**Product brief: mobile diamond wire saw for quarry blocks**

**Who needs it**
- Integrators who equip one quarry at a time. The customer splits large stone blocks where they lie, and loses days when a fixed saw has to be moved and set up again.
- The product is a diamond wire saw carried on the boom of a telehandler.

**What it must do**
- Cut vertically through a block up to 4.5 m wide and 3.0 m high while the machine stands still.
- Suit blocks down to 2.5 m wide without a long stretch of free wire beside the stone.
- Place the cut 4.5 m ahead of the stabilisers.
- Line up with a block lying 25° off the machine's heading or 10° out of level.

**What it must fit**
- Telehandler: 4 t, 14 m, with front stabilisers and a 75 kW diesel.
- Boom carriage: 50 mm hook bar; cheeks 370 mm over their outer faces; one M20 locking thread in each cheek, 720 mm below the bar.
- Wire: endless, 9 mm, run at 20 to 40 m/s. It must go on uncut, without dismantling the frame.
- Mains: 400 V, 125 A plug to IEC 60309. The saw must also work from the diesel where there is no mains.
- Water: 4 bar at the saw, at least 20 l/min into the cut.
- Blocks stand on 200 mm bearers.

**Moving between sites**
- At most 9 m long, 3.0 m wide and 3.6 m high; 16 t complete.

**Conditions and safety**
- Outdoors, in abrasive slurry, dust and frost.
- A stop command halts the wire within 3 s and holds every position.

**Business**
- Six machines a year.
- Premium product: downtime matters more than purchase price.
- An ordinary workshop must be able to repair it.

The designer's answer:

**A 4.5 m cut that travels 3 m wide**

The two widths in the brief decide the layout. Pulleys on both sides of a 4.5 m block make the saw about 5.6 m wide over its guards, so each side must come in by 1.3 m for the road. A rigid portal is out. A telescoping crossbeam would work, but its long slides would sit right above the slurry. I fold instead, on pins and bushes that can be greased.

A single arm per side would turn its leg through the whole folding angle. I use two equal 1350 mm links per side, as a parallelogram, so the legs stay upright. The links swing from -16° to 58° from plumb. That puts the lower pulleys 2455 to 5489 mm apart, with 1.97 to 5.0 m clear between their guards.

**Lowering the wire without needing more of it**

The boom could lower the whole saw, but lift, telescope and tip would have to trace a straight 3 m line together. I hold the head still and feed the wire down on legs.

A single-stage leg lengthens the strand beside it by 3 m, so two legs would need 6 m of stored wire. With two stages of 1700 mm, the tower with the top pulley drops one stroke and the lower pulley drops two. The outer strand grows by one stroke, and the inner strand, which runs down to a pulley on the link, shortens by almost the same. The loop hardly changes.

Folding does change it. The pulley on each lower link takes up most of that. An apex pulley on a hydraulic lever takes the rest and sets the tension. While the wire runs, its cylinder lies open to an accumulator, so the lever gives when the wire snags. In all there are seven pulleys, with a loop I estimate at 24.7 m.

**Wire drive**

I set 2.4 kN per strand. The drive gives 150 Nm at a wire radius of 220 mm, or 680 N of cutting pull; at 40 m/s that is 27 kW. An electric motor of that power weighs around 200 kg, at the far end of an arm. A 45 cm³ hydraulic motor weighs 25 kg and turns the left top pulley directly, at 1733 rpm.

The pump's 45 kW electric motor therefore sits on the telehandler's tail, where its weight balances the head. A changeover valve can connect the boom lines to the telehandler's own oil instead.

The wheels are 6061 aluminium with bonded polyurethane liners. Each runs on two 6210 bearings on a stub axle held from behind, so the wire goes on from the front. The wire plane lies 4 mm ahead of the front bearing's centre, and the bearings are 30 mm apart: 4.8 kN × 34/30 = 5.4 kN. With a 35 kN rating this gives about 2,600 h at full speed. I accept these bearings as wearing parts.

**Legs and rollers**

The worst case is both stages fully out, with the wire pulling the lower pulley inward at 2.4 kN.

- Leg, 150 × 150 × 4: 2.4 kN × 1.917 m = 4.6 kNm at the collar rollers, about 43 MPa.
- Tower, 200 × 200 × 6: 2.4 kN × 3.735 m = 9.0 kNm at the carrier's lower rollers, about 32 MPa.

S355 hollow section has ample reserve. Rolled tubes vary in size, though, so the long rollers sit on eccentric pins with ±2 mm of adjustment. A nut clamps each pin. If it worked loose, the setting would be lost, so threadlocker also holds the pin in its plate; a spanner breaks it free. Sliding pads would grind slurry into the tubes. Rubber wipers clean each leg below its rollers.

**What each axis needs, and has**

Head cylinders work at 160 bar.

- **Arm, 70 mm bore:** fully wide, 730 kg at 1.145 m needs 8.2 kNm; the links and what they carry bring it to 10 or 11. The cylinder gives 61.6 kN × 0.327 m = 20 kNm there. With the cylinder off, the link could swing on to about 106° from plumb, so a plate welded across the body stops it at 59°.
- **Feed, 50/32 mm:** lifting 395 kg against one strand needs 6.3 kN. The rod side gives 18.5 kN.
- **Side tilt, 70/32 mm:** with the legs down, the centre of mass hangs about 0.7 m below the axis. At 13° that needs some 4 kNm, and the cylinder gives 15.7 at its worse end. A 120 mm trunnion in bronze bushes carries the head.
- **Swivel:** on a 10° slope, 2.5 t at 0.5 m needs about 2 kNm. The bought slew drive is rated at 20, and its worms hold it.
- **Boom lift:** the head weighs about 2.8 t. At the required reach it asks 28 kN × 8.9 m = 250 kNm, and the boom itself some 80 more, against 480 rated.

The arm cylinders lie in front of the body, 237 mm ahead of the links' middle, which twists the lower links at their roots. I spread each pivot's two bushes to 180 mm centres for this.

**Made six at a time**

Six a year pays for no casting patterns. The frames are laser-cut S355 plates and sawn hollow sections, welded, and only then bored in line, because welding moves the holes. Guards are mostly folded S235 sheet. Pins are 42CrMo4, hardened where bushes run on them. Cylinders, slew drive, valves, rollers, bearings and the telehandler are bought. Any workshop can cut and weld a replacement plate.

**Getting oil past a 7 m telescope**

Pressure, return, drain, water and one power and data cable run in an energy chain beside the boom. The pressure hose bends to 240 mm radius at the least, so the chain has 250. At the head, ten valve sections feed the drives. Hoses follow the upper links through rubber-lined combs, then hang in loops to the moving towers.

**Assembly and service**

The adapter hooks onto the carriage bar with 3 mm of play each side. Shims fill the play before the M20 bolts are tightened. Slew drive, yoke, body, lever, links and carriers follow. Each leg goes into its tower, and each tower into its carrier from below. Pulleys are brought into one plane with ground rings under the idler axles. The wire goes on before the guards and the sloping slats, so a wire change means taking those off again.

**Check against the brief**

- **Block 4.5 m wide, down to 2.5 m:** met; 5.0 to 1.97 m clear.
- **3.0 m high:** met; 3.4 m of feed. The wire bows, so the middle finishes last and the feed must wait for it.
- **200 mm bearers:** met only if the feed waits for the wire. The left water lance ends level with the lower guards, 20 mm below the wire, which leaves 180 mm for the wire's bow at the end of the cut. At the 8° of bow that the nozzles are placed for, the middle lags by about (4.5/4 + 0.24) × tan 8° = 0.19 m even with the guards right against the stone, and by 0.23 m with the arms fully wide, so the controller must hold the feed there until the wire has straightened; trial cuts have to prove it. A lance 150 mm longer would leave only 30 mm.
- **4.5 m reach:** lift met, about 330 of 480 kNm. Stability is to be tested with the telehandler's load limiter. With the boom level and fully out I estimate 520 kNm, above the rating, and the limiter must stop it first.
- **Alignment:** met; ±33° and ±13°.
- **Carriage:** met; the hooks take the 50 mm bar and stand 376 mm apart for the 370 mm cheeks, and their M20 bolts sit 1760 − 1040 = 720 mm below the bar.
- **Wire:** met; 9 mm groove, fitted uncut. The motor's rated speed gives 39.9 m/s, which is the 40 asked to within 0.3 %.
- **Mains:** met; the pump motor draws 82 A of 125.
- **Diesel working:** to be tested; it depends on the oil flow at the telehandler's couplers.
- **Water:** two 4 mm jets at 4 bar should pass about 12 l/min each; to be tested. For the 20 l/min asked, the hoses from the tail may lose 4 − 4 × (20/24)² = 1.2 bar at most, and their loss has to be worked out before release.
- **Stop within 3 s:** I expect 2 s; to be tested. Holding valves lock the positioning cylinders. The tension lever has to stay free until the wire stands still, which alone would leave one position unheld, so a solenoid valve on its cylinder shuts both ports 3 s after the command.
- **Transport width 3.0 m:** missed. The guards measure 3.05 m folded, and the lance's cock brings it to 3.09. Guards, hoods and the loops of the water hoses must sit 35 mm closer to the wire on each side, 3.05 − 0.07 = 2.98 m, if the wire's whip allows it. The outer guards' flanges pass the carriers' rollers with only 10 mm to spare, so they have to become shorter, and their hose eyes need another place. The lance comes off for the road.
- **Length 9 m:** missed; I estimate 9.5 m with the pump unit on the tail. Lifting that unit off for the road would leave 9.5 − 0.7 = 8.8 m, if the front wheels can still steer clear of the folded legs, but takes a crane at each move: does the buyer want that, or accept 9.5 m?
- **Height 3.6 m:** the head is 3.7 m tall upright, so it travels tipped flat. I estimate 3.3 m; to be tested.
- **Mass 16 t:** met, at about 14 t.
- **Slurry, dust and frost:** to be tested; the joints are sealed or greased, and the water lines can be drained.
- **Six a year, workshop repair:** met by the choice of processes.
- **Downtime:** not shown; the hours for setting up, for a wire change and for new pulley bearings have to be measured.
- **Cost:** not costed.

One more weak spot: a prop under the adapter braces the head on the stone, but only with the arms beyond about 45°. On narrower blocks the carriers' skids come down first. With less than about 3.1 m between the lower guards, the pulleys on the links hang lowest, and the head must not rest on the stone at all. For these blocks the brace is missed: a longer, exchangeable prop must touch the stone before the pulleys can, and its length and strength have to be worked out.

The model that follows has neither the longer prop nor the narrower guards, and both hold up its release; the length waits for the buyer's answer.

design.py (build123d, millimetres) builds the pieces and their assembly, and ends with product, the parts list, where each made piece names the folder of its shop programs. Part 1 of 5:

FILE: design.py
"""Mobile diamond wire saw: a folding, hydraulic saw head on the boom of a bought telehandler."""
from collections import defaultdict
from math import asin, atan2, cos, degrees, hypot, radians, sin, sqrt, tan

from build123d import *


# ---- Depth of the head, y behind the wire plane, and all plate thicknesses
FRONT, PLATE, SPAN = 130, 10, 260  # face, thickness and outside width of the paired frame plates
REAR, MID, GAP = FRONT + SPAN, FRONT + SPAN / 2, SPAN - 2 * PLATE
MOUNT, MOUNT_T = 86, 12  # face and thickness of the plates that carry the pulley axles
SHEET, BEND_R = 3, 4  # guards
WEB = 5

# ---- Linkage: (x, z) from the middle of the line between the lower pulleys
LINK, LINK_ANGLE, FOLD = 1350, 25, (-16, 58)  # angles from plumb
LOWER_ROOT, UPPER_ROOT = (470, 1795), (965, 2140)
TOWER_X, TOWER_H = 2170, 3200
STORE = (1770, 620)
LEVER_ROOT, APEX, LEVER_RANGE = (945, 2710), (-70, 2535), (-7, 32)
ARM_RAM_BASE, ARM_LUG = (55, 1605), (1085, -125)  # the lug: along and across the lower link
STORE_RAM_BASE, STORE_LUG = (930, 2570), (462, 2467)
TILT_Z, TILT_RANGE, TILT_RAM_BASE, TILT_LUG = 1300, 13, (480, 1420), (0, 1720)
STROKE = 1700  # of each of the two feed stages

# ---- Pivots
PIN_D, PIN_PLAY, PIN_FLANGE, PIN_FLANGE_T, PIN_SCREW_R = 50, 0.05, 92, 11, 35.5
BOSS_D, BOSS_L, BUSH_D, BUSH_L, BUSH_COLLAR = 90, 230, 60, 50, 4.5
PRESS, CLOSURE = 0.09, 0.07  # a bush's interference, and what its bore loses by it
SMALL_D, SMALL_HEAD, SMALL_HEAD_T, SMALL_FLATS, SMALL_THREAD, RELIEF, END_PLAY = 25, 40, 6, 30, 24, 4, 0.5
KEEPER_AT, KEEPER_TURN = 38, {"base": 90, "rod": 30, "lever": 90, "store": -90, "yoke": 180}  # where each cylinder pin's keeper is screwed on
EYE_BUSH_D, EYE_BUSH_L = 32, 40  # ISO 4379, two in each cylinder eye
ECCENTRIC, HEAD_JOURNAL, TAIL_JOURNAL = 2, 32, 20  # of the roller pins
HEAD_JOURNAL_L, TAIL_JOURNAL_L, ROLLER_PIN_TAIL = 14, 7.5, 32
SPANNER_D, SPANNER_R, SPANNER_DEPTH = 6, 9, 6  # two holes to turn a roller pin by
CHEEK, CHEEK_SPAN = 8, 216
CHEEK_GAP = CHEEK_SPAN - 2 * CHEEK
WEB_END = 40  # from each pivot: a link's webs end beside its bosses
LEVER_WEB_RUN, LEVER_WEBS = (80, 980), (17, -48)  # along the lever from the apex, and across it
SLIP = 0.4  # on the diameter of what is welded into a cut hole
STANDOFF_AT, STANDOFF_D, STANDOFF_WALL = 550, 88.9, 6  # along the lower link
FORK_TUBE_AT, FORK_TUBE_D, FORK_TUBE_WALL = 1080, 101.6, 10
POSTS = ((960, 690), (1280, 690))
EYE_W, NOSE_BOX, NOSE_WALL, NOSE_RISE = 125, 140, 6, 215
NECK_AT, NECK_TURN, NECK_L, HAND_HOLE_AT, GREASE_HOLE_AT = (208, 1630), 84, 660, 30, -224  # the webs that close the body's neck
DRAIN_D, SADDLE_END = 30, UPPER_ROOT[0] - 70
ARM_STOP_AT, ARM_STOP_TURN, ARM_STOP_L = (605, 1807), -28, 80  # meets the lower link's cheeks 1 degree beyond its range
CARRIER_TIE, CARRIER_TIE_TURN = (1545, 745), 20  # the web that ties a carrier's plates under its upper pivot
LINK_BUFFERS, BUFFER_D, BUFFER_H = {"upper": 345, "lower": 680}, 40, 40  # along each link

# ---- Pulley: z forward from the mounting face
WIRE_PULL = 2400  # newtons
WIRE_D, WIRE_R, WHEEL_R, WHEEL_W, LINER_W, LINER_R, GUARD_R = 9, 220, 228, 40, 20, 210, 240
BEARING = (50, 90, 20)  # 6210
BEARING_Z, HUB_BORE = (42, 72), BEARING[1] - 0.03  # N7, since the outer rings turn; the bearings' C3 clearance allows for it
AXLE_FLANGE, AXLE_FLANGE_T, AXLE_BOLT_R, AXLE_PILOT, AXLE_NOSE, AXLE_THREAD = 156, 12, 56, 60, 126, 11.5
SHIM_T = 3
AXLE_SEAT = SHIM_T + AXLE_FLANGE_T
NOSE_D, NOSE_SEAL_D, NOSE_SEAL_Z, REGISTER = 45, 62, (112, 120), 2  # the idlers' front seal, DIN 3760
HUB_Z, HUB_FLANGE, HUB_FLANGE_T, HUB_BOLT_R, SEAL_D = (30, 89), 150, 14, 63, 80
NUT_Z, WHEEL_FACE = BEARING_Z[1] + BEARING[2], MOUNT + WHEEL_W / 2
COVER_T, CAP_T, QUILL_D, QUILL_BORE, QUILL_T = 8, 10, 36, 41, 8
QUILL_STEP, QUILL_END_D, QUILL_TAIL = 14.5, 30, 58  # behind the mounting face
COUPLING_D, COUPLING_L, COUPLING_HUB = 80, 114, 45  # jaw coupling of size 38
MOTOR_RING, MOTOR_SPIGOT, MOTOR_BOLT_R, MOTOR_SHAFT, KEY_W = 128, 100, 70, 25, 8  # ISO 3019-2 100 A2
BELL_D, BELL_DRAIN_D, BELL_DRAIN_Z = 144, 20, 26
SPIGOT_D, SWING_T, DRIVE_GUARD_T = 140, 6, 5
TRUNNION_TAP, SPIGOT_TAP, MOTOR_TAP, NOSE_TAP = 36, 26, 26, 30  # depths of the blind holes

# ---- Feed: heights, and distances from the tower's axis
TUBE, LEG, TUBE_WALL, LEG_WALL = 200, 150, 6, 4
TUBE_Z, CAP_THICK, COLLAR_H, COLLAR_WALL = (267, 3030), 20, 130, 8
ROLLER_D, COLLAR_ROLLER_D, FOLLOWER_D, ROLLER_PLAY = 100, 40, 52, 0.2  # set by the eccentrics; half of it is paint
SIDE_ROLLER_Z, FACE_ROLLER_Z, EAR_H = (335, 1260), (440, 1155), 96
ROLLER_AT = (TUBE + ROLLER_D) / 2 + ROLLER_PLAY
COLLAR_ROLLER_AT = (LEG + COLLAR_ROLLER_D) / 2 + ROLLER_PLAY
COLLAR_ROLLER_Z = (100, 35)  # above the collar's lower edge
FOLLOWER_AT, FOLLOWER_Z, LUG_T = TUBE / 2 - TUBE_WALL - FOLLOWER_D / 2 - ROLLER_PLAY, 45, 20
LUG_OFFSET, FOLLOWER_STUD = 45, 41  # the track rollers run near the tube's corners, where its wall is stiff
FOLLOWER_COLLAR, FOLLOWER_THROW = 24, 1  # the eccentric collar of a KRE52, turned to suit the tube's bore before the leg goes in
WIPER_BOLTS, WIPER_TAP = [((SPAN - COLLAR_WALL) / 2, 0), *((85, s * (SPAN - COLLAR_WALL) / 2) for s in (1, -1))], 14
FEED_RAM_D, FEED_RAM_L, FEED_ROD_OUT, FEED_BOLT, FEED_FLANGE_T, FEED_RAM_Y = 60, 1830, 90, 35, 14, 250
FEED_STUD, FEED_SEAT_Z, FEED_BRACKET_Z, CLAMP_T = 54, TUBE_Z[0] + FEED_ROD_OUT, 1060, 6
FEED_BOLTS, CLAMP_BOLTS = [(x, y) for x in (-46, 46) for y in (-FEED_BOLT, FEED_BOLT)], [(-48, 10), (48, 10)]
FEED_PORTS, FEED_PORT_OUT = (200, FEED_RAM_L - 40), 55  # above the seat, and from the barrel's axis
ROD_HEAD_D, ROD_HEAD_T, ROD_BOLTS = 96, 28, [(x, y) for x in (-20, 20) for y in (-30, 30)]  # the leg cylinder's rod ends in a port block
PORT_BLOCK, ROD_PORT_PITCH, ROD_PORT_Z = (74, 30, 100), 26, 88
LEG_Z = (-80, TUBE_Z[1] - FEED_ROD_OUT - MOUNT_T)
HEAD_Z, HEAD_BOLT, LEG_BOLT_R = TUBE_Z[1] + CAP_THICK + MOUNT_T, 70, ROD_HEAD_D / 2 + 8
NOZZLE, NOZZLE_DIP, NOZZLE_L, NOZZLE_TAIL = (-190, -160), 12, 34, 30  # above a wire bowed by 8 degrees; it sprays along it into the kerf

# ---- Guards
HOOD_R, HOOD_LIP, HOOD_LEAD, HOOD_TAIL, HOOD_FRONT, HOOD_BOLT_R = 289, 215, 95, 410, -76, 255
OUTER_X, OUTER_Z, OUTER_W, OUTER_Y = 298, (-150, 2775), 250, 35
OUTER_BOLTS = [(z, y) for z in (-60, 290) for y in (-100, 100)]  # height, and depth from the guard's middle
UPPER_Z = (1000, 2900)
TAPER_TOP, TAPER_LEAN, TAPER_L, TAPER_LEGS, TAPER_Y = (TOWER_X - 265, 3500), 5.5, 2200, (60, 297), (-85, 110)
TAPER_TAB, TAPER_HOLES = (135, 85), ((-50, 47), (-100, 47))
TAPER_BOLTS = ((-24, 2155), (-190, 2155), (-24, 1655))
APEX_HOOD_R, APEX_SWEEP, APEX_TAIL, APEX_LIP = {1: 297, -1: 309}, {1: 90, -1: 73}, 260, 243  # the right hood nests in the left
APEX_HOOD_Y = {1: (-84, MOUNT + 1), -1: (-92, MOUNT + 1.5 + SWING_T)}
SLAT_RUN, SLAT_W, SLIDER_L, SLIDER_W, SLIDER_END, BUTTONS, BUTTON_D = (150, 1400), 160, 1150, 148, 840, (1230, 1370), 16
SLAT_PAD, SLAT_PAD_AT = 40, 1060
ROD_T, ROD_EYE, SLAT_GAP = 6, 24, 0.5
SKID_AT, SKID_LEAN, SKID_T, SKID_L, SKID_EYE = (985, 360), -11.5, 4, 910, (955, 38)
SKID_BOLTS = ((120, 85), (480, 85), (865, 158), (948, 103))
NOSE_COVER_Y, NOSE_COVER_FLAT, NOSE_COVER_FACET, NOSE_COVER_BOLTS = 87, 110, 21, (1060, 1490)

# ---- Wrist: x across, y behind the swivel axis
SWIVEL_Y, SWIVEL, SWIVEL_RANGE = 820, 22, 33
SHELF_Z, THICK, SLEW_H, SLEW_BOLT_R = 980, 20, 110, (195, 147.5)
SLEW_D, SLEW_HOLES, SLEW_SEAT = (440, 330), (120, 180), 0.5  # housing and ring: each lies in a seat ground flat after welding
SLEW_Z = SHELF_Z + THICK - SLEW_SEAT
BACK_Y, TIP_AT, HOOK_BAR, LOCK_AT, CARRIAGE_X = 330, (450, 1150), (400, 1760), (405, 1040), (160, 185)
HOOK_PLAY, HOOK_BACK, HOOK_GUIDE_Z = 3, HOOK_BAR[0] + 70, (1280, 1560)
HOOK_X = CARRIAGE_X[1] + HOOK_PLAY
ADAPTER_CHEEK_X, KNEE_R, RIB_W, RIB_Z, RIB_LAND = 352, 200, 90, 1410, 10  # the adapter's cheeks, and the rib that lies on them
TRUNNION_D, SLEEVE_D, TILT_BUSH_D, SLEEVE_OUT, TILT_COLLAR, TRUNNION_BOLT_R = 120, 180, 140, 6, 5, 34
YOKE_Y, YOKE_Z = (414, 560), SLEW_Z + SLEW_H - SLEW_SEAT
SOCKET, SOCKET_WALL, SOCKET_H, SOCKET_HOLE_Z, SOCKET_VENT = (300, 200), 8, 150, 120, 20
PROP_SIDE, PROP_WALL, PROP_LEAN, PROP_H, PROP_BOLT, PROP_HOLE = 90, 6, 22, 337, 35, 13
PROP_HALF = PROP_H / 2 / cos(radians(PROP_LEAN))
LINE_PITCH, BULKHEAD_AT, PACK_PORTS_AT, PORT_D = 76, (-572, 1330), (-490, 1090), 56
CARRIER_PORTS_AT = (PACK_PORTS_AT[0], 990)

# ---- Valves and controls
TRAY_Z, TRAY_T, POST_X, POST_SIDE, POST_L = 2310, 6, 250, 40, 430
VALVE_Y, VALVE_BOLTS = 565, [(x, y) for x in (-190, 190) for y in (15, 45)]
BOX_AT, BOX_SIZE, BOX_BOLTS = (-175, 400), (380, 150, 300), [(x, y) for x in (-155, 155) for y in (25, 75)]
LID_BOLTS = [(x, z) for x in (-178, 178) for z in (12, 288)]
BOARD, BOARD_T, BOARD_HOLES, BOARD_AT = (130, 90), 1.6, [(x, y) for x in (-60, 60) for y in (-40, 40)], (40, 16, 150)
LEVEL_AT, CABLE_WINDOW = (190, 450), (79, 458)

# ---- Hoses: diameter, and distance from the root of the combs that hold them
LANES = {"feed down": (12, 40), "feed up": (12, 58), "feed signal": (8, 74), "leg signal": (8, 88), "leg down": (12, 104),
    "leg up": (12, 122), "water": (16, 142),
         "motor drain": (14, 163), "motor return": (30, 192), "motor pressure": (30, 229)}  # EN 856 R13 DN16, bent to R200 at the least
BOOM_LINES = {"water": (22, -76), "drain": (18, -50), "return": (38, -14), "pressure": (34, 32), "supply": (14, 66)}  # diameter, and place across the chain
COMB_W, COMB_T, PAD_T, LINK_COMBS, COMB_OUT, CARRIER_COMB, CARRIER_RUN = 60, 6, 4, (500, 850), 34, (1830, 945), 3
WATER_AT, WATER_EYES, EYE_HOLE = (255, 180), (300, 2550), 26  # on the back of the outer guard
TOWER_COMB, TOWER_COMB_TURN = (96, 93), -30  # on the cut corner of the driven tower's head

# ---- Carrier: x across, y behind the front axle, z above the ground
WHEELBASE, TRACK, TYRE_R, TYRE_W, RIM_R, KINGPIN_X = 3070, 1960, 625, 400, 305, 800
BOOM_PIVOT, LIFT, LIFT_RANGE = (3900, 1800), 22.4, (-3, 70)
BOOM_SHUT, BOOM_OUT, BOOM_STROKE, NOSE_DROP, TIP_RANGE = 5520, 960, 3500, 680, (-114, 12)
BOOM_SIZES, BOOM_MOUTH = ((360, 450), (310, 390), (260, 330)), (4950, 5080)
LIFT_RAM_BASE, LIFT_LUG, TIP_RAM_BASE, TIP_LUG = (3400, 840), (2300, -330), (-300, 790), (98, -208)
STAB_Y, STAB_PIVOT, STAB_FOOT, STAB_RAM_BASE, STAB_LUG = -845, (640, 560), (1760, 140), (600, 880), (1640, 320)
STAB_RANGE, STAB_W, BEAM_W = (-8, 95), 190, 250  # the feet reach 150 below the tyres
LAMP_AT = (400, STAB_Y + 165, 880)  # behind the raised stabiliser
LEVEL_RAM_BASE, LEVEL_LUG = (-420, 1330), (-420, 830)
CAB_X, CHASSIS_X, CHASSIS_END, COUPLERS_Y = (320, 1200), 290, 4450, 4020

# ---- Energy chain beside the boom: x across, u along it from the pivot, heights above its axis
CHAIN_X, CHAIN_W, CHAIN_H, CHAIN_BAND = -320, 230, 72, 24
CHAIN_R = 250  # the pressure hose, EN 856 R13 DN19, bears 240; the return, EN 857 1SC DN25, 230
BOOM_BEND, ANCHOR_U, ANCHOR_L = 420, 4200, 90  # the bend travels with the middle boom; the fixed end lies on the outer one
TROUGH_U, TROUGH_W, TROUGH_TOP, BRACKET_U, FEEDER_Z = (620, 4320), 256, 140, (1250, 2650, 4050), 95
MANIFOLD_U, MANIFOLD_FACE, MANIFOLD_PITCH = 4730, 210, 56  # its ports lie behind its foot

# ---- Power pack on the carrier's tail
PACK_X, PACK_DEPTH, PACK_Z, PACK_T = (-750, 450), 700, (650, 1750), 12  # the pack and what is in it
PACK_BOLTS = [(x, z) for x in (-220, 220) for z in (780, 1080)]
PACK_MOTOR_Y, PACK_MOTOR_Z = 390, 225
PACK_MOTOR_BOLTS = [(x, PACK_MOTOR_Y + y) for x in (-55, 255) for y in (-230, 230)]
TANK_X, TANK_DEPTH, TANK_Z, GAUGE_AT = (-730, -70), 640, (1245, 1715), (-400, 1590)
TANK_BOLTS, TANK_CAPS = [(x, z) for x in (-690, -350) for z in (1280, 1680)] + [(-110, 1680)], {(-490, 100): 110, (-250, 520): 70}  # filter and filler
COOLER_SIDE, COOLER_Y, COOLER_Z = 470, (420, 688), 1480
COOLER_BOLTS = [(y, COOLER_Z + z) for y in (570, 650) for z in (-190, 190)]
CHANGEOVER_BOLTS, CHANGEOVER_DEPTH, CHANGEOVER_Z = [(PACK_PORTS_AT[0] + x, z) for x in (-95, 95) for z in (925, 1155)], 80, (905, 1175)
CABINET_BOLTS, EARTH_AT = [(x, y) for x in (500, 720) for y in (240, 640)], (610, 90)

# Cylinders with eyes: bore, barrel, rod, closed length, eye radius, widths of the two eyes, pin
RAMS = {
    "Arm": (70, 85, 40, 805, 27, EYE_W, EYE_W, SMALL_D),
    "Store": (63, 75, 32, 463, 25, GAP - 1, CHEEK_GAP - 1, SMALL_D),
    "Tilt": (70, 85, 32, 465, 27, EYE_W, EYE_W, SMALL_D),
    "Lift": (160, 190, 100, 1840, 70, 200, 160, 70),
    "Tip": (125, 150, 60, 622, 48, 218, 78, 50),
    "Stabiliser": (125, 145, 70, 715, 45, STAB_W - 1, 154, 50),
    "Level": (100, 120, 50, 410, 35, 120, 100, 40),
}
HEAD_RAMS = ("Arm", "Store", "Tilt")


def turned(point, angle, about=(0, 0)):
    """A point of a plane, turned counter-clockwise, then moved to about."""
    c, s = cos(radians(angle)), sin(radians(angle))
    return about[0] + point[0] * c - point[1] * s, about[1] + point[0] * s + point[1] * c


def less(a, b):
    return a[0] - b[0], a[1] - b[1]


def circle(radius, count, start=0):
    return [turned((radius, 0), start + 360 * k / count) for k in range(count)]


def on_link(along, across=0, root=LOWER_ROOT):
    return turned((along, across), LINK_ANGLE - 90, root)


LOWER_END, UPPER_END = on_link(LINK), on_link(LINK, root=UPPER_ROOT)
AXLE_BOLTS, HUB_BOLTS = circle(AXLE_BOLT_R, 4, 45), circle(HUB_BOLT_R, 6)
LEG_BOLTS, HEAD_BOLTS = circle(LEG_BOLT_R, 4), circle(HEAD_BOLT * sqrt(2), 4, 45)
HOOD_BOLTS = [turned((HOOD_BOLT_R, 0), a) for a in (0, 45, 90)]
PORTS = [((k - 2) * LINE_PITCH, 0) for k in range(len(BOOM_LINES))]
BULKHEAD, PACK_PORTS, CARRIER_PORTS = ([turned(p, 0, centre) for p in PORTS] for centre in (BULKHEAD_AT, PACK_PORTS_AT, CARRIER_PORTS_AT))
FORK_Y = MOUNT - AXLE_NOSE  # inner face of the plates in front of the wire plane


# ================================================================ Sketches


def rounded(corners):
    """The face inside corners (x, y) or (x, y, radius)."""
    bends = []
    for k, corner in enumerate(corners):
        here, before, after = (Vector(*p[:2]) for p in (corner, corners[k - 1], corners[(k + 1) % len(corners)]))
        radius = corner[2] if len(corner) > 2 else 0
        a, b = (before - here).normalized(), (after - here).normalized()
        half = radians(a.get_angle(b)) / 2
        reach, sag = radius / tan(half), radius / sin(half) - radius
        bends.append((here + a * reach, here + (a + b).normalized() * sag, here + b * reach) if radius else (here,))
    edges = []
    for bend, following in zip(bends, bends[1:] + bends[:1]):
        if len(bend) == 3:
            edges.append(Edge.make_three_point_arc(*bend))
        if (bend[-1] - following[0]).length > 1e-6:
            edges.append(Edge.make_line(bend[-1], following[0]))
    face = Face(Wire(edges))
    return face if face.normal_at().Z > 0 else -face


def both_sides(half):
    """Corners of a symmetric outline from those of its right half, bottom to top."""
    return half + [(-x, *rest) for x, *rest in reversed(half) if x]


def pierce(diameter, points):
    """Round holes in the open sketch."""
    with Locations(*points):
        Circle(diameter / 2, mode=Mode.SUBTRACT)


def half_section(steps):
    """The face to revolve about z, from corners (diameter, z) or (diameter, z, chamfer)."""
    spots = [Vector(s[0] / 2, s[1]) for s in steps]
    corners = []
    for k, (step, spot) in enumerate(zip(steps, spots)):
        if len(step) > 2:
            corners += [spot + (other - spot).normalized() * step[2] for other in (spots[k - 1], spots[(k + 1) % len(spots)])]
        else:
            corners.append(spot)
    return Plane.XZ * rounded([(c.X, c.Y) for c in corners])


def ring_section(bore, outside, z0, z1, edge=0.5):
    return half_section([(bore, z0, edge), (outside, z0, edge), (outside, z1, edge), (bore, z1, edge)])


def channel_section(width, leg, thickness=SHEET, radius=BEND_R):
    """A folded channel along y: its web's outside at x = 0, its legs toward -x."""
    out, half = radius + thickness, width / 2
    return Plane.XZ * rounded([(-leg, -half), (0, -half, out), (0, half, out), (-leg, half), (-leg, half - thickness),
                               (-thickness, half - thickness, radius), (-thickness, thickness - half, radius), (-leg, thickness - half)])


def box_section(width, height, wall):
    """EN 10219 hollow section."""
    with BuildSketch() as section:
        RectangleRounded(width, height, 2 * wall)
        RectangleRounded(width - 2 * wall, height - 2 * wall, wall, mode=Mode.SUBTRACT)
    return section.sketch


def arch(inner, outer, sweep, tail, lead=0):
    """A strip that rises along x = inner..outer from y = -tail, bends through sweep about the origin, and runs on by lead."""
    def side(r):
        return [(r, -tail), (r, r * tan(radians(sweep / 2)), r), turned((r, lead), sweep)]
    return rounded(side(outer) + side(inner)[::-1])


def pivot_holes(points):
    """Bores for the main pins, and the tapped holes for their flanges."""
    pierce(PIN_D, points)
    pierce(8, [(x + s * PIN_SCREW_R, z) for x, z in points for s in (-1, 1)])


def keeper_holes(kind, points):
    """The tapped hole for the keeper beside each cylinder pin."""
    pierce(8, [turned((KEEPER_AT, 0), KEEPER_TURN[kind], point) for point in points])


def axle_holes(centre=(0, 0)):
    pierce(AXLE_PILOT, [centre])
    pierce(12, [turned(p, 0, centre) for p in AXLE_BOLTS])


def flat_bar(length, width, thickness, corner=0):
    with BuildPart() as bar:
        with BuildSketch():
            RectangleRounded(length, width, corner) if corner else Rectangle(length, width)
        extrude(amount=thickness / 2, both=True)
    return bar.part


def box_tube(width, height, wall, length):
    with BuildPart() as tube:
        extrude(box_section(width, height, wall), amount=length)
    return tube.part


def round_tube(diameter, wall, length):
    with BuildPart() as tube:
        with BuildSketch():
            Circle(diameter / 2)
            Circle(diameter / 2 - wall, mode=Mode.SUBTRACT)
        extrude(amount=length)
    return tube.part


def turned_ring(bore, outside, z0, z1, edge=0.5):
    with BuildPart() as ring:
        revolve(ring_section(bore, outside, z0, z1, edge), Axis.Z)
    return ring.part


def drill(diameter, plane, points, depth):
    """Holes in the open part, from a plane against its normal."""
    with Locations(*[plane.location * Pos(x, y, -depth / 2) for x, y in points]):
        Cylinder(diameter / 2, depth, mode=Mode.SUBTRACT)


def block(xs, ys, zs, mode=Mode.ADD):
    """A box between limits, in the open part."""
    with Locations([tuple(sum(v) / 2 for v in (xs, ys, zs))]):
        Box(*(abs(v[1] - v[0]) for v in (xs, ys, zs)), mode=mode)


def bar(start, end, diameter, mode=Mode.ADD):
    """A round bar between two points, in the open part."""
    start, end = Vector(start), Vector(end)
    with Locations(Plane((start + end) / 2, z_dir=end - start)):
        Cylinder(diameter / 2, (end - start).length, mode=mode)


def prism(corners, plane, limits, mode=Mode.ADD):
    """An outline on a plane, extruded between two distances from it, in the open part."""
    extrude(plane.offset(limits[0]) * rounded(corners), amount=limits[1] - limits[0], dir=plane.z_dir, mode=mode)


# ================================================================ Pivots


def make_main_pin():
    with BuildPart() as pin:
        shank, end = PIN_D - PIN_PLAY, -SPAN - 5
        revolve(half_section([(0, end), (shank, end, 2), (shank, -3), (shank - 1, -3), (shank - 1, 0), (PIN_FLANGE, 0), (PIN_FLANGE, PIN_FLANGE_T, 1),
            (0, PIN_FLANGE_T)]), Axis.Z)
        drill(9, Plane.XY.offset(PIN_FLANGE_T), circle(PIN_SCREW_R, 2), PIN_FLANGE_T)
    return pin.part


def make_link_boss():
    with BuildPart() as boss:
        revolve(ring_section(BUSH_D, BOSS_D, -BOSS_L / 2, BOSS_L / 2, 1), Axis.Z)
        drill(8, Plane.YZ.offset(BOSS_D / 2), [(0, 0)], BOSS_D / 2)  # M8 x 1 grease port between the bushes
    return boss.part


def flanged_bush(bore, outside, length, flange, flange_t):
    """As turned: pressed in, its bore closes to size."""
    bore += CLOSURE
    with BuildPart() as bush:
        revolve(half_section([(bore, -length, 0.5), (outside + PRESS, -length, 1), (outside + PRESS, 0), (flange, 0), (flange, flange_t, 0.5),
            (bore, flange_t, 1)]), Axis.Z)
    return bush.part


def make_link_bush():
    return flanged_bush(PIN_D, BUSH_D, BUSH_L, 80, BUSH_COLLAR)


def small_pin(grip):
    """A cylinder's pin: a keeper holds its head by the flats, so that only the greased eye turns; the M20 locknut seats on the shoulder."""
    with BuildPart() as pin:
        shank, shoulder = SMALL_D - PIN_PLAY, -grip - END_PLAY
        neck = shoulder - RELIEF
        revolve(half_section([(0, neck - SMALL_THREAD), (20, neck - SMALL_THREAD, 1.5), (20, neck), (16.4, neck), (16.4, shoulder),
                              (shank, shoulder, 0.5), (shank, 0), (SMALL_HEAD, 0), (SMALL_HEAD, SMALL_HEAD_T, 1), (0, SMALL_HEAD_T)]), Axis.Z)
        for s in (1, -1):
            block((-SMALL_HEAD, SMALL_HEAD), (s * SMALL_FLATS / 2, s * SMALL_HEAD), (0, SMALL_HEAD_T), Mode.SUBTRACT)
    return pin.part


def make_pin_keeper():
    with BuildPart() as keeper:
        with BuildSketch():
            add(rounded([(-29, -24, 14), (22, -24, 30), (KEEPER_AT + 13, -11, 10), (KEEPER_AT + 13, 11, 10), (22, 24, 30), (-29, 24, 14)]))
            RectangleRounded(SMALL_HEAD + 2, SMALL_FLATS + SLIP, 5, mode=Mode.SUBTRACT)
            pierce(9, [(KEEPER_AT, 0)])
        extrude(amount=SMALL_HEAD_T)
    return keeper.part


GRIPS = {"Store pin": SPAN, "Lever pin": CHEEK_SPAN, "Base pin": FRONT + PLATE - FORK_Y + COVER_T, "Rod pin": AXLE_NOSE + COVER_T + MOUNT_T,
         "Yoke pin": YOKE_Y[1] + THICK - YOKE_Y[0]}


ROLLER_SEAT = SPAN - 2 * COLLAR_WALL


def make_roller_pin():
    """The roller's seat lies off the two journals: turning the pin sets the roller 2 in or out, and the M16 nut, at 120 N m, clamps it to the plate.
    Low-strength threadlocker on the tail journal keeps the setting; a spanner breaks it free."""
    head, tail, neck, top = HEAD_JOURNAL - PIN_PLAY, TAIL_JOURNAL - PIN_PLAY, -TAIL_JOURNAL_L - RELIEF, ROLLER_SEAT + HEAD_JOURNAL_L
    with BuildPart() as pin:
        revolve(half_section([(0, -ROLLER_PIN_TAIL), (16, -ROLLER_PIN_TAIL, 1.5), (16, neck), (13, neck), (13, -TAIL_JOURNAL_L),
                              (tail, -TAIL_JOURNAL_L, 0.5), (tail, 0), (0, 0)]), Axis.Z)
        bar((ECCENTRIC, 0, 0), (ECCENTRIC, 0, ROLLER_SEAT), SMALL_D - PIN_PLAY)
        revolve(half_section([(0, ROLLER_SEAT), (head, ROLLER_SEAT), (head, top, 1), (0, top)]), Axis.Z)
        drill(SPANNER_D, Plane.XY.offset(top), circle(SPANNER_R, 2, 90), SPANNER_DEPTH)
    return pin.part


def make_store_pin():
    return small_pin(GRIPS["Store pin"])


def make_lever_pin():
    return small_pin(GRIPS["Lever pin"])


def make_base_pin():
    return small_pin(GRIPS["Base pin"])


def make_rod_pin():
    return small_pin(GRIPS["Rod pin"])


def make_yoke_pin():
    return small_pin(GRIPS["Yoke pin"])


# ================================================================ Wrist


def make_adapter_plate():
    with BuildPart() as plate:
        with BuildSketch():
            add(rounded([(-370, SHELF_Z), (370, SHELF_Z), (370, 1450, 40), (260, 1850, 30), (-260, 1850, 30), (-370, 1440, 40), (-780, 1440, 30),
                (-780, 1220, 30), (-370, 1220, 20)]))
            with Locations((0, 1540)):
                RectangleRounded(280, 380, 60, mode=Mode.SUBTRACT)
            pierce(PORT_D, BULKHEAD)  # the boom's hoses pass here
        extrude(amount=THICK / 2, both=True)
    return plate.part


def make_adapter_hook():
    """Hangs on the carriage's 50 mm bar; the head's weight draws the bar against the lip."""
    (y, z), back, throat = HOOK_BAR, BACK_Y + THICK, 25.2
    with BuildPart() as hook:
        with BuildSketch():
            add(rounded([(back, 995), (HOOK_BACK, 995, 30), (HOOK_BACK, z - 140, 30), (y - 29, z - 95, 20), (y - 29, z + throat, throat),
                         (y + throat, z + throat, throat), (y + throat, z - 12, 20), (y + throat + 8, z - 35, 5), (HOOK_BACK, z - 35, 15),
                         (HOOK_BACK, z + 80, 50), (back, z + 80)]))
            pierce(24, [LOCK_AT])
        extrude(amount=THICK / 2, both=True)
    return hook.part


def make_hook_guide():
    """Flares a hook's rear edge, so that the carriage finds its way in from 15 aside; x runs outward"""
    with BuildPart() as guide:
        extrude(rounded([(0, 0), (THICK, 0), (THICK + 6, 55), (THICK - 5, 55)]), amount=THICK / 2, both=True)
    return guide.part


def make_hook_shim():
    """Slid in beside the carriage once the head hangs on it, so that the locking bolt draws on metal"""
    with BuildPart() as shim:
        with BuildSketch():
            add(rounded([(-30, -30, 8), (110, -30, 8), (110, 30, 8), (-30, 30, 8)]))
            pierce(24, [(0, 0)])
        extrude(amount=HOOK_PLAY)
    return shim.part


def make_adapter_shelf():
    with BuildPart() as shelf:
        with BuildSketch():
            add(rounded(both_sides([(230, -260, 30), (370, -170, 30), (370, BACK_Y)])))
            pierce(17.5, circle(SLEW_BOLT_R[0], 8, 22.5))
            pierce(SLEW_HOLES[0], [(0, 0)])
        extrude(amount=THICK / 2, both=True)
        drill(SLEW_D[0] + SLIP, Plane.XY.offset(THICK / 2), [(0, 0)], SLEW_SEAT)
    return shelf.part


def make_adapter_cheek():
    low = SHELF_Z + THICK
    with BuildPart() as cheek:
        extrude(rounded([(-160, low), (BACK_Y, low), (BACK_Y, RIB_Z), (BACK_Y - RIB_W + RIB_LAND, RIB_Z), (70, 1095, KNEE_R), (-160, 1095, 20)]),
            amount=MOUNT_T / 2, both=True)
    return cheek.part


def make_adapter_rib():
    """Takes the cheeks' pull across to the hooks, so that the plate doesn't bend between them"""
    end = ADAPTER_CHEEK_X + MOUNT_T / 2 + RIB_LAND
    with BuildPart() as rib:
        extrude(rounded(both_sides([(end, BACK_Y - RIB_W, RIB_LAND), (end, BACK_Y)])), amount=THICK / 2, both=True)
    return rib.part


def make_prop_socket():
    with BuildPart() as socket:
        extrude(box_section(*SOCKET, SOCKET_WALL), amount=SOCKET_H)
        drill(SOCKET_VENT, Plane.XZ.offset(SOCKET[1] / 2), [(0, SOCKET_HOLE_Z)], SOCKET_WALL)  # vent
        drill(16, Plane.YZ.offset(SOCKET[0] / 2), [(0, SOCKET_HOLE_Z)], SOCKET_WALL)  # flushing port, shut by a bolt
    return socket.part


def make_prop_plate():
    with BuildPart() as plate:
        with BuildSketch():
            RectangleRounded(SOCKET[0] + 20, SOCKET[1] + 20, 50)
            pierce(DRAIN_D, [(x, y) for x in (-115, 115) for y in (-65, 65)])
        extrude(amount=THICK / 2, both=True)
    return plate.part


def make_prop():
    """Braces the head on the block, once the boom has lowered the wire into it."""
    with BuildPart() as prop:
        extrude(box_section(PROP_SIDE, PROP_SIDE, PROP_WALL), amount=PROP_H, both=True)
        for z, keep in ((PROP_HALF, Keep.BOTTOM), (-PROP_HALF, Keep.TOP)):
            split(bisect_by=Plane((0, 0, z), z_dir=(0, sin(radians(PROP_LEAN)), cos(radians(PROP_LEAN)))), keep=keep)
        drill(PROP_HOLE, Plane.YZ.offset(PROP_SIDE / 2), [(0, PROP_BOLT - PROP_HALF)], PROP_SIDE)
    return prop.part


def make_prop_tongue():
    """Two hold the foot, a wearing part, in the prop; they are tacked to it while they stand in that tube"""
    half, length = 32, 80
    heel = half / cos(radians(PROP_LEAN))
    with BuildPart() as tongue:
        with BuildSketch():
            add(rounded([(-heel, 0), (heel, 0), (*turned((half, length), PROP_LEAN), 15), (*turned((-half, length), PROP_LEAN), 15)]))
            pierce(PROP_HOLE, [turned((0, PROP_BOLT), PROP_LEAN)])
        extrude(amount=PLATE / 2, both=True)
    return tongue.part


def make_prop_foot():
    return flat_bar(115, 125, THICK, 10)


def make_yoke_base():
    with BuildPart() as base:
        with BuildSketch():
            add(rounded(both_sides([(225, YOKE_Y[0] - SWIVEL_Y - 10, 10), (225, 200, 150)])))
            pierce(17.5, circle(SLEW_BOLT_R[1], 8, 22.5))
            pierce(SLEW_HOLES[1], [(0, 0)])
        extrude(amount=THICK / 2, both=True)
        drill(SLEW_D[1] + SLIP, Plane.YX.offset(THICK / 2), [(0, 0)], SLEW_SEAT)
    return base.part


def make_yoke_plate():
    (x, z), low = TILT_RAM_BASE, YOKE_Z + THICK
    with BuildPart() as plate:
        with BuildSketch():
            add(rounded([(-210, low), (210, low), (260, 1260, 60), (x + 50, z - 60, 40), (x + 50, z + 45, 40), (100, 1440, 100),
                (-130, 1430, 80), (-210, 1280, 80)]))
            pierce(TRUNNION_D + SLIP, [(0, TILT_Z)])
            pierce(SMALL_D, [TILT_RAM_BASE])
            keeper_holes("yoke", [TILT_RAM_BASE])
        extrude(amount=THICK / 2, both=True)
    return plate.part


def make_yoke_gusset():
    with BuildPart() as gusset:
        extrude(rounded([(0, 0), (330, 0), (330, 20), (20, 150), (0, 150)]), amount=MOUNT_T / 2, both=True)
    return gusset.part


def make_yoke_web():
    return flat_bar(YOKE_Y[1] - YOKE_Y[0] - THICK, 150, MOUNT_T)


TRUNNION_TIP = FRONT - SLEEVE_OUT - TILT_COLLAR - END_PLAY


def make_trunnion():
    """z runs forward from the shoulder that lies on the yoke."""
    tip, thrust, tail = YOKE_Y[0] - TRUNNION_TIP, YOKE_Y[0] - REAR - SLEEVE_OUT - TILT_COLLAR - END_PLAY, YOKE_Y[0] - YOKE_Y[1] - THICK - 10
    with BuildPart() as trunnion:
        revolve(half_section([(0, tail), (TRUNNION_D, tail, 2), (TRUNNION_D, 0), (160, 0), (160, thrust, 1), (TRUNNION_D - 0.1, thrust),
            (TRUNNION_D - 0.1, tip, 2), (0, tip)]), Axis.Z)
        drill(16, Plane.XY.offset(tip), circle(TRUNNION_BOLT_R, 4, 45), TRUNNION_TAP)
    return trunnion.part


def make_thrust_plate():
    with BuildPart() as plate:
        with BuildSketch():
            Circle(80)
            pierce(17.5, circle(TRUNNION_BOLT_R, 4, 45))
        extrude(amount=MOUNT_T / 2, both=True)
    return plate.part


def make_tilt_sleeve():
    with BuildPart() as sleeve:
        revolve(ring_section(TILT_BUSH_D, SLEEVE_D, -SPAN / 2 - SLEEVE_OUT, SPAN / 2 + SLEEVE_OUT, 1), Axis.Z)
        drill(8, Plane.YZ.offset(SLEEVE_D / 2), [(0, 0)], SLEEVE_D / 2)  # M8 x 1 grease port between the bushes
    return sleeve.part


def make_tilt_bush():
    return flanged_bush(TRUNNION_D, TILT_BUSH_D, 70, 165, TILT_COLLAR)


# ================================================================ Body


def body_outline():
    """Two wings for the links, and a horn on the right for the store lever."""
    underside = [(70, 945, 60), (175, 1030, 100), (232, 1300, 200), (250, 1480, 150), (355, 1635, 80), (570, 1705, 100), (925, 1955, 100)]
    with BuildSketch() as outline:
        add(rounded(underside + [(1035, 2090, 70), (1010, 2790, 62), (880, 2775, 50), (770, 2545, 100), (580, 2215, 100), (255, 2005, 150),
            (-260, 2005, 150), (-660, 2205, 100), (-1045, 2205, 62), (-1025, 2085, 60)]
                    + [(-x, z, r) for x, z, r in reversed(underside)]))
        pierce(SLEEVE_D + SLIP, [(0, TILT_Z)])
        pierce(SMALL_D, [STORE_RAM_BASE])
    return outline.sketch


BODY_PIVOTS = [(s * x, z) for x, z in (LOWER_ROOT, UPPER_ROOT) for s in (1, -1)] + [LEVER_ROOT]
ARM_RAM_BASES = [(s * ARM_RAM_BASE[0], ARM_RAM_BASE[1]) for s in (1, -1)]


def nose_window(centre):
    """Where the nose box passes through the open sketch."""
    with Locations(centre):
        RectangleRounded(NOSE_BOX + SLIP, NOSE_BOX + SLIP, 2 * NOSE_WALL, mode=Mode.SUBTRACT)


def make_body_front():
    with BuildPart() as plate:
        with BuildSketch():
            add(body_outline())
            pivot_holes(BODY_PIVOTS)
            pierce(SMALL_D, ARM_RAM_BASES)
            keeper_holes("store", [STORE_RAM_BASE])
            nose_window((0, ARM_RAM_BASE[1] + NOSE_RISE))
        extrude(amount=PLATE / 2, both=True)
    return plate.part


def make_body_rear():
    with BuildPart() as plate:
        with BuildSketch():
            add(body_outline())
            pierce(PIN_D, BODY_PIVOTS)
            pierce(SMALL_D, [TILT_LUG])
            pierce(60, ARM_RAM_BASES)  # for the socket on the base pins' nuts
        extrude(amount=PLATE / 2, both=True)
    return plate.part


def trough_section(half_floor, side, angle, thickness, radius, brim=0):
    """A floor along x at y = 0..thickness, both sides bent up by angle; with a brim, they are bent level again and run on to that x."""
    inset = thickness * tan(radians(angle / 2))
    x, y = turned((side, 0), angle, (half_floor, 0))
    end = ([(x, y, radius), (brim, y), (brim, y + thickness), (x - inset, y + thickness, radius + thickness)] if brim
           else [(x, y), turned((side, thickness), angle, (half_floor, 0))])
    return rounded(both_sides([(half_floor, 0, radius + thickness), *end, (half_floor - inset, thickness, radius)]))


def make_body_saddle():
    """Ties the two plates out to the upper links' pivots, where the arms bear on them when the head is tipped flat."""
    with BuildPart() as web:
        extrude(trough_section(255, 400, 26, WEB, 8, SADDLE_END), amount=GAP / 2, both=True)
        drill(DRAIN_D, Plane.XZ, circle(190, 2), WEB)
    return web.part


def make_body_keel():
    with BuildPart() as web:
        extrude(trough_section(125, 290, 80, WEB, 8), amount=GAP / 2, both=True)
        drill(DRAIN_D, Plane.XZ, circle(75, 2), WEB)
    return web.part


def make_body_web():
    """From keel to saddle: with the two plates it makes a box of the neck, which carries the arms when the head is tipped flat."""
    with BuildPart() as web:
        with BuildSketch():
            Rectangle(NECK_L, GAP)
            pierce(110, [(HAND_HOLE_AT, 0)])
            pierce(40, [(GREASE_HOLE_AT, 0)])
        extrude(amount=CHEEK / 2, both=True)
    return web.part


def make_body_stop():
    """Ends a lower link's outward swing, even with the arm cylinder off."""
    return flat_bar(ARM_STOP_L, GAP, THICK)


def make_nose_box():
    """Takes the thrust of both arm cylinders back to both body plates."""
    return box_tube(NOSE_BOX, NOSE_BOX, NOSE_WALL, REAR - PLATE - FORK_Y)


def make_lug_box():
    return box_tube(NOSE_BOX, NOSE_BOX, NOSE_WALL, YOKE_Y[1] - REAR)


def nose_outline():
    with BuildSketch() as outline:
        add(rounded(both_sides([(125, -48, 30), (85, NOSE_RISE + 85, 15)])))
        pierce(SMALL_D, circle(ARM_RAM_BASE[0], 2))
    return outline.sketch


def make_nose_plate():
    with BuildPart() as plate:
        with BuildSketch():
            add(nose_outline())
            keeper_holes("base", circle(ARM_RAM_BASE[0], 2))
        extrude(amount=COVER_T / 2, both=True)
    return plate.part


def make_nose_cheek():
    """Holds the base pins close behind the cylinders' eyes."""
    with BuildPart() as cheek:
        with BuildSketch():
            add(nose_outline())
            nose_window((0, NOSE_RISE))
        extrude(amount=COVER_T / 2, both=True)
    return cheek.part


def lug_outline():
    with BuildSketch() as outline:
        add(rounded(both_sides([(40, -42, 30), (85, 120, 30), (85, NOSE_RISE + 85, 15)])))
        pierce(SMALL_D, [(0, 0)])
    return outline.sketch


def make_tilt_lug():
    with BuildPart() as plate:
        with BuildSketch():
            add(lug_outline())
            keeper_holes("base", [(0, 0)])
        extrude(amount=COVER_T / 2, both=True)
    return plate.part


def make_tilt_cheek():
    """With the lug, it makes the fork for the tilt cylinder's eye."""
    with BuildPart() as cheek:
        with BuildSketch():
            add(lug_outline())
            nose_window((0, NOSE_RISE))
        extrude(amount=COVER_T / 2, both=True)
    return cheek.part


def make_nose_cover():
    """A shield over the tilt bearing, with a facet to each side; y runs back, z up."""
    with BuildPart() as cover:
        extrude(Pos(0, 0, 955) * trough_section(NOSE_COVER_FLAT, 110, NOSE_COVER_FACET, SHEET, BEND_R), amount=590)
        for s in (1, -1):
            facet = Plane((s * NOSE_COVER_FLAT, 0, 0), x_dir=(s * cos(radians(NOSE_COVER_FACET)), sin(radians(NOSE_COVER_FACET)), 0),
                          z_dir=(sin(radians(NOSE_COVER_FACET)), -s * cos(radians(NOSE_COVER_FACET)), 0))
            prism([(14, 950), (14, 955), (62, 1030), (110, 1260), (120, 1260), (120, 950)], facet, (-6, 6), Mode.SUBTRACT)
            prism([(14, 1550), (14, 1545), (110, 1350), (120, 1350), (120, 1550)], facet, (-6, 6), Mode.SUBTRACT)
        drill(9, Plane.XZ, [(0, z) for z in NOSE_COVER_BOLTS], SHEET)
    return cover.part


def make_cover_boss():
    length = FRONT - NOSE_COVER_Y - SHEET
    with BuildPart() as boss:
        revolve(half_section([(0, 0), (25, 0, 1), (25, length, 1), (8, length), (8, length - 18), (0, length - 18)]), Axis.Z)
    return boss.part


def make_tray_post():
    return box_tube(POST_SIDE, POST_SIDE, 3, POST_L)


def make_valve_tray():
    with BuildPart() as tray:
        with BuildSketch():
            add(rounded([(-375, REAR - 8, 10), (285, REAR - 8, 10), (285, 640, 20), (-375, 640, 20)]))
            pierce(9, [(x, VALVE_Y + y) for x, y in VALVE_BOLTS] + [turned(p, 0, BOX_AT) for p in BOX_BOLTS])
            pierce(6, [turned(p, 0, LEVEL_AT) for p in circle(35, 2)])
            with Locations(CABLE_WINDOW):
                RectangleRounded(60, 64, 8, mode=Mode.SUBTRACT)
        extrude(amount=TRAY_T / 2, both=True)
    return tray.part


def make_controller_board():
    with BuildPart() as board:
        with BuildSketch():
            Rectangle(*BOARD)
            pierce(3.2, BOARD_HOLES)
        extrude(amount=BOARD_T)
    return board.part


# ================================================================ Links and wire store


def link_cheek(end, middle, swell, tube_at=None):
    with BuildPart() as cheek:
        with BuildSketch():
            side = [(-end, end - 2, end - 4), (swell[0], middle, 400), (swell[1], middle, 400), (LINK + end, end - 2, end - 4)]
            add(rounded(side + [(x, -y, r) for x, y, r in reversed(side)]))
            pierce(BOSS_D + SLIP, [(0, 0), (LINK, 0)])
            if tube_at:
                pierce(FORK_TUBE_D + SLIP, [(tube_at, 0)])
        extrude(amount=CHEEK / 2, both=True)
    return cheek.part


def make_upper_cheek():
    return link_cheek(58, 70, (500, 850))


def make_lower_cheek():
    return link_cheek(62, 75, (200, 1150), FORK_TUBE_AT)


def make_link_web():
    return flat_bar(LINK - 2 * WEB_END, CHEEK_GAP, WEB)


def make_standoff():
    return round_tube(STANDOFF_D, STANDOFF_WALL, MID - CHEEK_SPAN / 2 - MOUNT - MOUNT_T)


FORK_TUBE_L = MID + CHEEK_SPAN / 2 + 5 - FORK_Y


def make_fork_tube():
    """Runs through both cheeks and the store frame, and carries the arm cylinder's fork."""
    return round_tube(FORK_TUBE_D, FORK_TUBE_WALL, FORK_TUBE_L)


def make_fork_cap():
    with BuildPart() as cap:
        with BuildSketch():
            Circle(FORK_TUBE_D / 2 - 4)
        extrude(amount=SHEET / 2, both=True)
    return cap.part


def make_fork_plate():
    with BuildPart() as plate:
        with BuildSketch():
            add(rounded([(765, 745, 30), (828, 700, 20), (1008, 758, 15), (975, 885, 35), (870, 880, 35), (780, 800, 30)]))
            pierce(SMALL_D, [on_link(*ARM_LUG)])
            keeper_holes("rod", [on_link(*ARM_LUG)])
        extrude(amount=COVER_T / 2, both=True)
    return plate.part


def make_store_frame():
    """Arm and brace that carry a store pulley on the lower link."""
    with BuildPart() as frame:
        with BuildSketch():
            add(rounded([(765, 745, 30), (925, 630, 40), (1560, 630, 100), (1700, 515, 80), (1875, 530, 80), (1870, 725, 80), (1590, 735, 100),
                (700, 1395, 45), (615, 1290, 45),
                         (690, 1222, 40), (760, 1205, 40), (1300, 755, 8), (1010, 755, 15), (975, 885, 35), (870, 880, 35), (780, 800, 30)]))
            axle_holes(STORE)
            pierce(FORK_TUBE_D + SLIP, [on_link(FORK_TUBE_AT)])
            pierce(SMALL_D, [on_link(*ARM_LUG)])
        extrude(amount=MOUNT_T / 2, both=True)
    return frame.part


def make_store_post():
    with BuildPart() as post:
        revolve(half_section([(0, 0), (50, 0, 1), (50, AXLE_NOSE, 1), (16, AXLE_NOSE), (16, AXLE_NOSE - NOSE_TAP), (0, AXLE_NOSE - NOSE_TAP)]),
            Axis.Z)
    return post.part


def make_store_cover():
    """Front plate of the store arm, which is also the round guard of its pulley; it comes off to let the endless wire in."""
    with BuildPart() as cover:
        with BuildSketch():
            add(rounded([(834, 697, 5), (925, 630, 40), (1600, 615), (1600, 750), (1004, 752, 40)]))
            with Locations(STORE):
                Circle(GUARD_R)
            add(rounded([(1640, 520, 8), (1770, 460, 15), (1905, 490, 8), (1800, 565, 15)]), mode=Mode.SUBTRACT)
            pierce(13.5, [STORE])
            pierce(17.5, POSTS)
        extrude(amount=COVER_T / 2, both=True)
    return cover.part


def make_lever_cheek():
    with BuildPart() as cheek:
        with BuildSketch():
            add(rounded([(-150, 2440, 80), (260, 2485, 200), (410, 2480, 40), (440, 2420, 25), (510, 2435, 30), (530, 2560, 40), (800, 2625, 200),
                (1015, 2650, 55), (1000, 2778, 55), (300, 2628, 400), (-175, 2620, 80)]))
            pierce(BOSS_D + SLIP, [LEVER_ROOT])
            pierce(SPIGOT_D + SLIP, [APEX])
            pierce(SMALL_D, [STORE_LUG])
            keeper_holes("lever", [STORE_LUG])
        extrude(amount=CHEEK / 2, both=True)
    return cheek.part


def make_lever_web():
    """Two close the lever into a box, which the wire twists from in front of the cheeks."""
    return flat_bar(LEVER_WEB_RUN[1] - LEVER_WEB_RUN[0], CHEEK_GAP, WEB)


SPIGOT_STEP = 2 + 2 * SWING_T


def make_apex_spigot():
    """Carries the apex axle; the two slats swing on its nose. z runs forward from the mounting face."""
    collar, tail = MOUNT - MID + CHEEK_SPAN / 2, MOUNT - MID - CHEEK_SPAN / 2 - 7
    with BuildPart() as spigot:
        revolve(half_section([(AXLE_PILOT, 0, 0.5), (SPIGOT_D, 0, 0.5), (SPIGOT_D, -SPIGOT_STEP), (155, -SPIGOT_STEP), (155, collar),
            (SPIGOT_D, collar), (SPIGOT_D, tail, 1),
                              (120, tail, 1), (120, -45), (AXLE_PILOT, -45)]), Axis.Z)
        drill(12, Plane.XY, AXLE_BOLTS, SPIGOT_TAP)
    return spigot.part

# ================================================================ Carriers


def on_skid(point):
    return turned(point, SKID_LEAN, SKID_AT)


def carrier_plate(journal):
    wide, waist, low, high = TOWER_X + 182, TOWER_X + 122, SIDE_ROLLER_Z[0] - 50, SIDE_ROLLER_Z[1] + 42
    with BuildPart() as plate:
        with BuildSketch():
            add(rounded([(*on_skid((5, 30)), 10), (*on_skid((905, 30)), 20), (1985, low, 10), (wide, low, 25), (wide, 500, 25), (waist, 560, 20),
                (waist, 1040, 20), (wide, 1100, 25),
                         (wide, high, 25), (1995, high, 25), (1500, 985, 60), (1290, 800, 200), (950, 612, 70)]))
            add(rounded([(1885, 985, 10), (2040, 985, 10), (2040, 850, 10)]), mode=Mode.SUBTRACT)
            with Locations(*[(TOWER_X, z) for z in FACE_ROLLER_Z]):
                Rectangle(SPAN + SLIP, EAR_H + SLIP, mode=Mode.SUBTRACT)
            pivot_holes([LOWER_END, UPPER_END])
            pierce(journal, [(TOWER_X + s * ROLLER_AT, z - ECCENTRIC) for s in (-1, 1) for z in SIDE_ROLLER_Z])
            pierce(10, [on_skid(p) for p in SKID_BOLTS])
        extrude(amount=PLATE / 2, both=True)
    return plate.part


def make_carrier_plate():
    return carrier_plate(HEAD_JOURNAL)


def make_carrier_back():
    return carrier_plate(TAIL_JOURNAL)


def make_carrier_floor():
    return flat_bar(880, GAP, WEB)


def make_carrier_wall():
    return flat_bar(520, GAP, WEB)


def make_carrier_roof():
    return flat_bar(260, GAP, WEB)


EAR_HOLES = [(s * ROLLER_AT, -ECCENTRIC) for s in (1, -1)]


def roller_ear(journal):
    """Passes through both carrier plates and holds the front and the rear roller."""
    with BuildPart() as ear:
        with BuildSketch():
            RectangleRounded(2 * ROLLER_AT + 64, EAR_H, 25)
            pierce(journal, EAR_HOLES)
        extrude(amount=PLATE / 2, both=True)
    return ear.part


def feed_ear(journal):
    """The lower roller ear, whose tail carries the feed cylinder's seat."""
    end, half, seat, tail = ROLLER_AT + 32, EAR_H / 2, FEED_SEAT_Z + THICK - FACE_ROLLER_Z[0], FEED_RAM_Y + 45
    with BuildPart() as ear:
        with BuildSketch():
            add(rounded([(-end, -half, 25), (SPAN / 2, -half), (SPAN / 2, seat), (tail, seat), (tail, seat + 20, 10),
                (end, half, 25), (-end, half, 25)]))
            pierce(journal, EAR_HOLES)
        extrude(amount=PLATE / 2, both=True)
    return ear.part


def make_roller_ear():
    return roller_ear(HEAD_JOURNAL)


def make_inner_roller_ear():
    return roller_ear(TAIL_JOURNAL)


def make_feed_ear():
    return feed_ear(HEAD_JOURNAL)


def make_inner_feed_ear():
    return feed_ear(TAIL_JOURNAL)


def barrel_slot(way):
    """Open toward +y or -y in the open sketch: the feed cylinder, with its ports, goes in sideways."""
    with Locations((0, way * FEED_RAM_D / 2)):
        SlotCenterToCenter(FEED_RAM_D, FEED_RAM_D + 0.6, rotation=90, mode=Mode.SUBTRACT)


def make_feed_seat():
    with BuildPart() as seat:
        with BuildSketch():
            add(rounded(both_sides([(SPAN / 2 - 2, SPAN / 2 - FEED_RAM_Y), (SPAN / 2 - 2, 58, 10)])))
            barrel_slot(1)
            pierce(8, FEED_BOLTS)
        extrude(amount=THICK / 2, both=True)
    return seat.part


def make_feed_bracket():
    """Steadies the feed cylinder's barrel."""
    root = SPAN / 2 - FEED_RAM_Y
    with BuildPart() as bracket:
        with BuildSketch():
            add(rounded(both_sides([(100, root), (100, root + 20), (62, 30, 10)])))
            barrel_slot(1)
            pierce(8, CLAMP_BOLTS)
        extrude(amount=MOUNT_T / 2, both=True)
    return bracket.part


def make_feed_clamp():
    """Shuts the bracket's slot behind the barrel"""
    with BuildPart() as clamp:
        with BuildSketch():
            add(rounded(both_sides([(63, -8, 5), (63, 50, 25)])))
            barrel_slot(-1)
            pierce(9, CLAMP_BOLTS)
        extrude(amount=CLAMP_T)
    return clamp.part


def make_guard_neck():
    with BuildPart() as neck:
        with BuildSketch():
            add(rounded([(1840, 1090, 8), (1935, 1090, 8), (1935, 1370, 8), (1800, 1875, 8), (1752, 1875, 8), (1698, 1320, 8),
                (1735, 1255, 8), (1840, 1185, 8)]))
            pierce(11, [turned(p, 180 - TAPER_LEAN, TAPER_TOP) for p in TAPER_BOLTS])
        extrude(amount=(FRONT - TAPER_Y[1]) / 2, both=True)
    return neck.part


def make_skid():
    """A replaceable shoe under the carrier, with a lashing eye in each leg; y runs along it, the legs point to -x."""
    leg = [(-14, 0), (-14, 980, 23), (-112, 980, 20), (-190, 870, 25), (-120, 480, 200), (-120, 0, 10)]
    with BuildPart() as skid:
        extrude(channel_section(SPAN + 2 * SKID_T, 30, SKID_T, 5), amount=SKID_L, dir=(0, 1, 0))
        for s in (1, -1):
            prism(leg, Plane.XY, sorted((s * SPAN / 2, s * (SPAN / 2 + SKID_T))))
        for diameter, points in ((11, SKID_BOLTS), (22, [SKID_EYE])):
            drill(diameter, Plane.XY.offset(SPAN), [(-up, along) for along, up in points], 2 * SPAN)
    return skid.part


# ================================================================ Towers and legs


def make_tower_tube():
    return box_tube(TUBE, TUBE, TUBE_WALL, TUBE_Z[1] - TUBE_Z[0])


def make_tower_cap():
    with BuildPart() as cap:
        with BuildSketch():
            RectangleRounded(TUBE - 1, TUBE - 1, 8)  # passes between the rollers
            RectangleRounded(PORT_BLOCK[0] + 1, PORT_BLOCK[1] + 1, 4, mode=Mode.SUBTRACT)
            pierce(11, ROD_BOLTS)
            pierce(12, HEAD_BOLTS)
        extrude(amount=CAP_THICK / 2, both=True)
    return cap.part


def make_collar_flange():
    with BuildPart() as flange:
        with BuildSketch():
            add(rounded(both_sides([(138, -138, 20), (138, 140, 20), (45, FEED_RAM_Y + 40, 25)])))
            RectangleRounded(TUBE - 2 * TUBE_WALL, TUBE - 2 * TUBE_WALL, TUBE_WALL, mode=Mode.SUBTRACT)
            pierce(24.5, [(0, FEED_RAM_Y)])
        extrude(amount=THICK / 2, both=True)
    return flange.part


def collar_holes():
    """Each wall of the collar, with the diameter and the places of its two pin holes."""
    for wall, z in zip((Plane.XZ, Plane.YZ), COLLAR_ROLLER_Z):
        for turn, journal in ((0, HEAD_JOURNAL), (180, TAIL_JOURNAL)):
            yield wall.rotated((0, 0, turn)).offset(SPAN / 2), journal, [(s * COLLAR_ROLLER_AT, z - ECCENTRIC) for s in (-1, 1)]


def make_collar():
    with BuildPart() as collar:
        extrude(box_section(SPAN, SPAN, COLLAR_WALL), amount=COLLAR_H)
        for wall, journal, points in collar_holes():
            drill(journal, wall, points, COLLAR_WALL)
        drill(4, Plane.YX, [(y, s * x) for x, y in WIPER_BOLTS for s in (1, -1)], WIPER_TAP)
    return collar.part


def half_frame(opening, thickness):
    """Half of a square frame under the collar"""
    with BuildPart() as frame:
        with BuildSketch():
            RectangleRounded(SPAN + 10, SPAN + 10, 20)
            RectangleRounded(opening, opening, 2 * LEG_WALL, mode=Mode.SUBTRACT)
            split(bisect_by=Plane.YZ.offset(0.5))
            pierce(5, WIPER_BOLTS)
        extrude(amount=thickness)
    return frame.part


def make_leg_wiper():
    """Strips the slurry off the leg before it reaches the rollers."""
    return half_frame(LEG - 0.6, PAD_T)


def make_wiper_frame():
    return half_frame(LEG + 30, SHEET)


def make_leg_tube():
    return box_tube(LEG, LEG, LEG_WALL, LEG_Z[1] - LEG_Z[0])


def make_leg_cap():
    with BuildPart() as cap:
        with BuildSketch():
            RectangleRounded(180, 180, 12)
            pierce(FEED_RAM_D + 0.6, [(0, 0)])
            pierce(8, LEG_BOLTS)
        extrude(amount=MOUNT_T / 2, both=True)
    return cap.part


def make_follower_lug():
    with BuildPart() as lug:
        with BuildSketch():
            add(rounded(both_sides([(20, 0), (20, FOLLOWER_Z + 25, 10)])))
            pierce(FOLLOWER_COLLAR, [(0, FOLLOWER_Z - FOLLOWER_THROW)])  # H7, for the collar of a KRE52
        extrude(amount=LUG_T / 2, both=True)
    return lug.part


def make_foot_box():
    return box_tube(120, 120, 4, MID - LEG / 2 - MOUNT - MOUNT_T)


PAD_X = OUTER_X - SHEET - PLATE


def make_foot_plate():
    with BuildPart() as foot:
        with BuildSketch():
            add(rounded([(-90, 90, 40), (-115, -70, 60), (-225, -150, 22), (-165, -245, 15), (-50, -100, 60), (PAD_X, -70), (PAD_X, 300),
                (PAD_X - 20, 300, 8), (215, 62, 20), (90, 90, 40)]))
            axle_holes()
            pierce(16.5, [NOZZLE])
        extrude(amount=MOUNT_T / 2, both=True)
    return foot.part


def make_guard_pad():
    with BuildPart() as pad:
        with BuildSketch():
            add(rounded([(-85, -112, 10), (315, -112, 10), (315, 112, 10), (-85, 112, 10)]))
            pierce(8, OUTER_BOLTS)
        extrude(amount=PLATE / 2, both=True)
    return pad.part
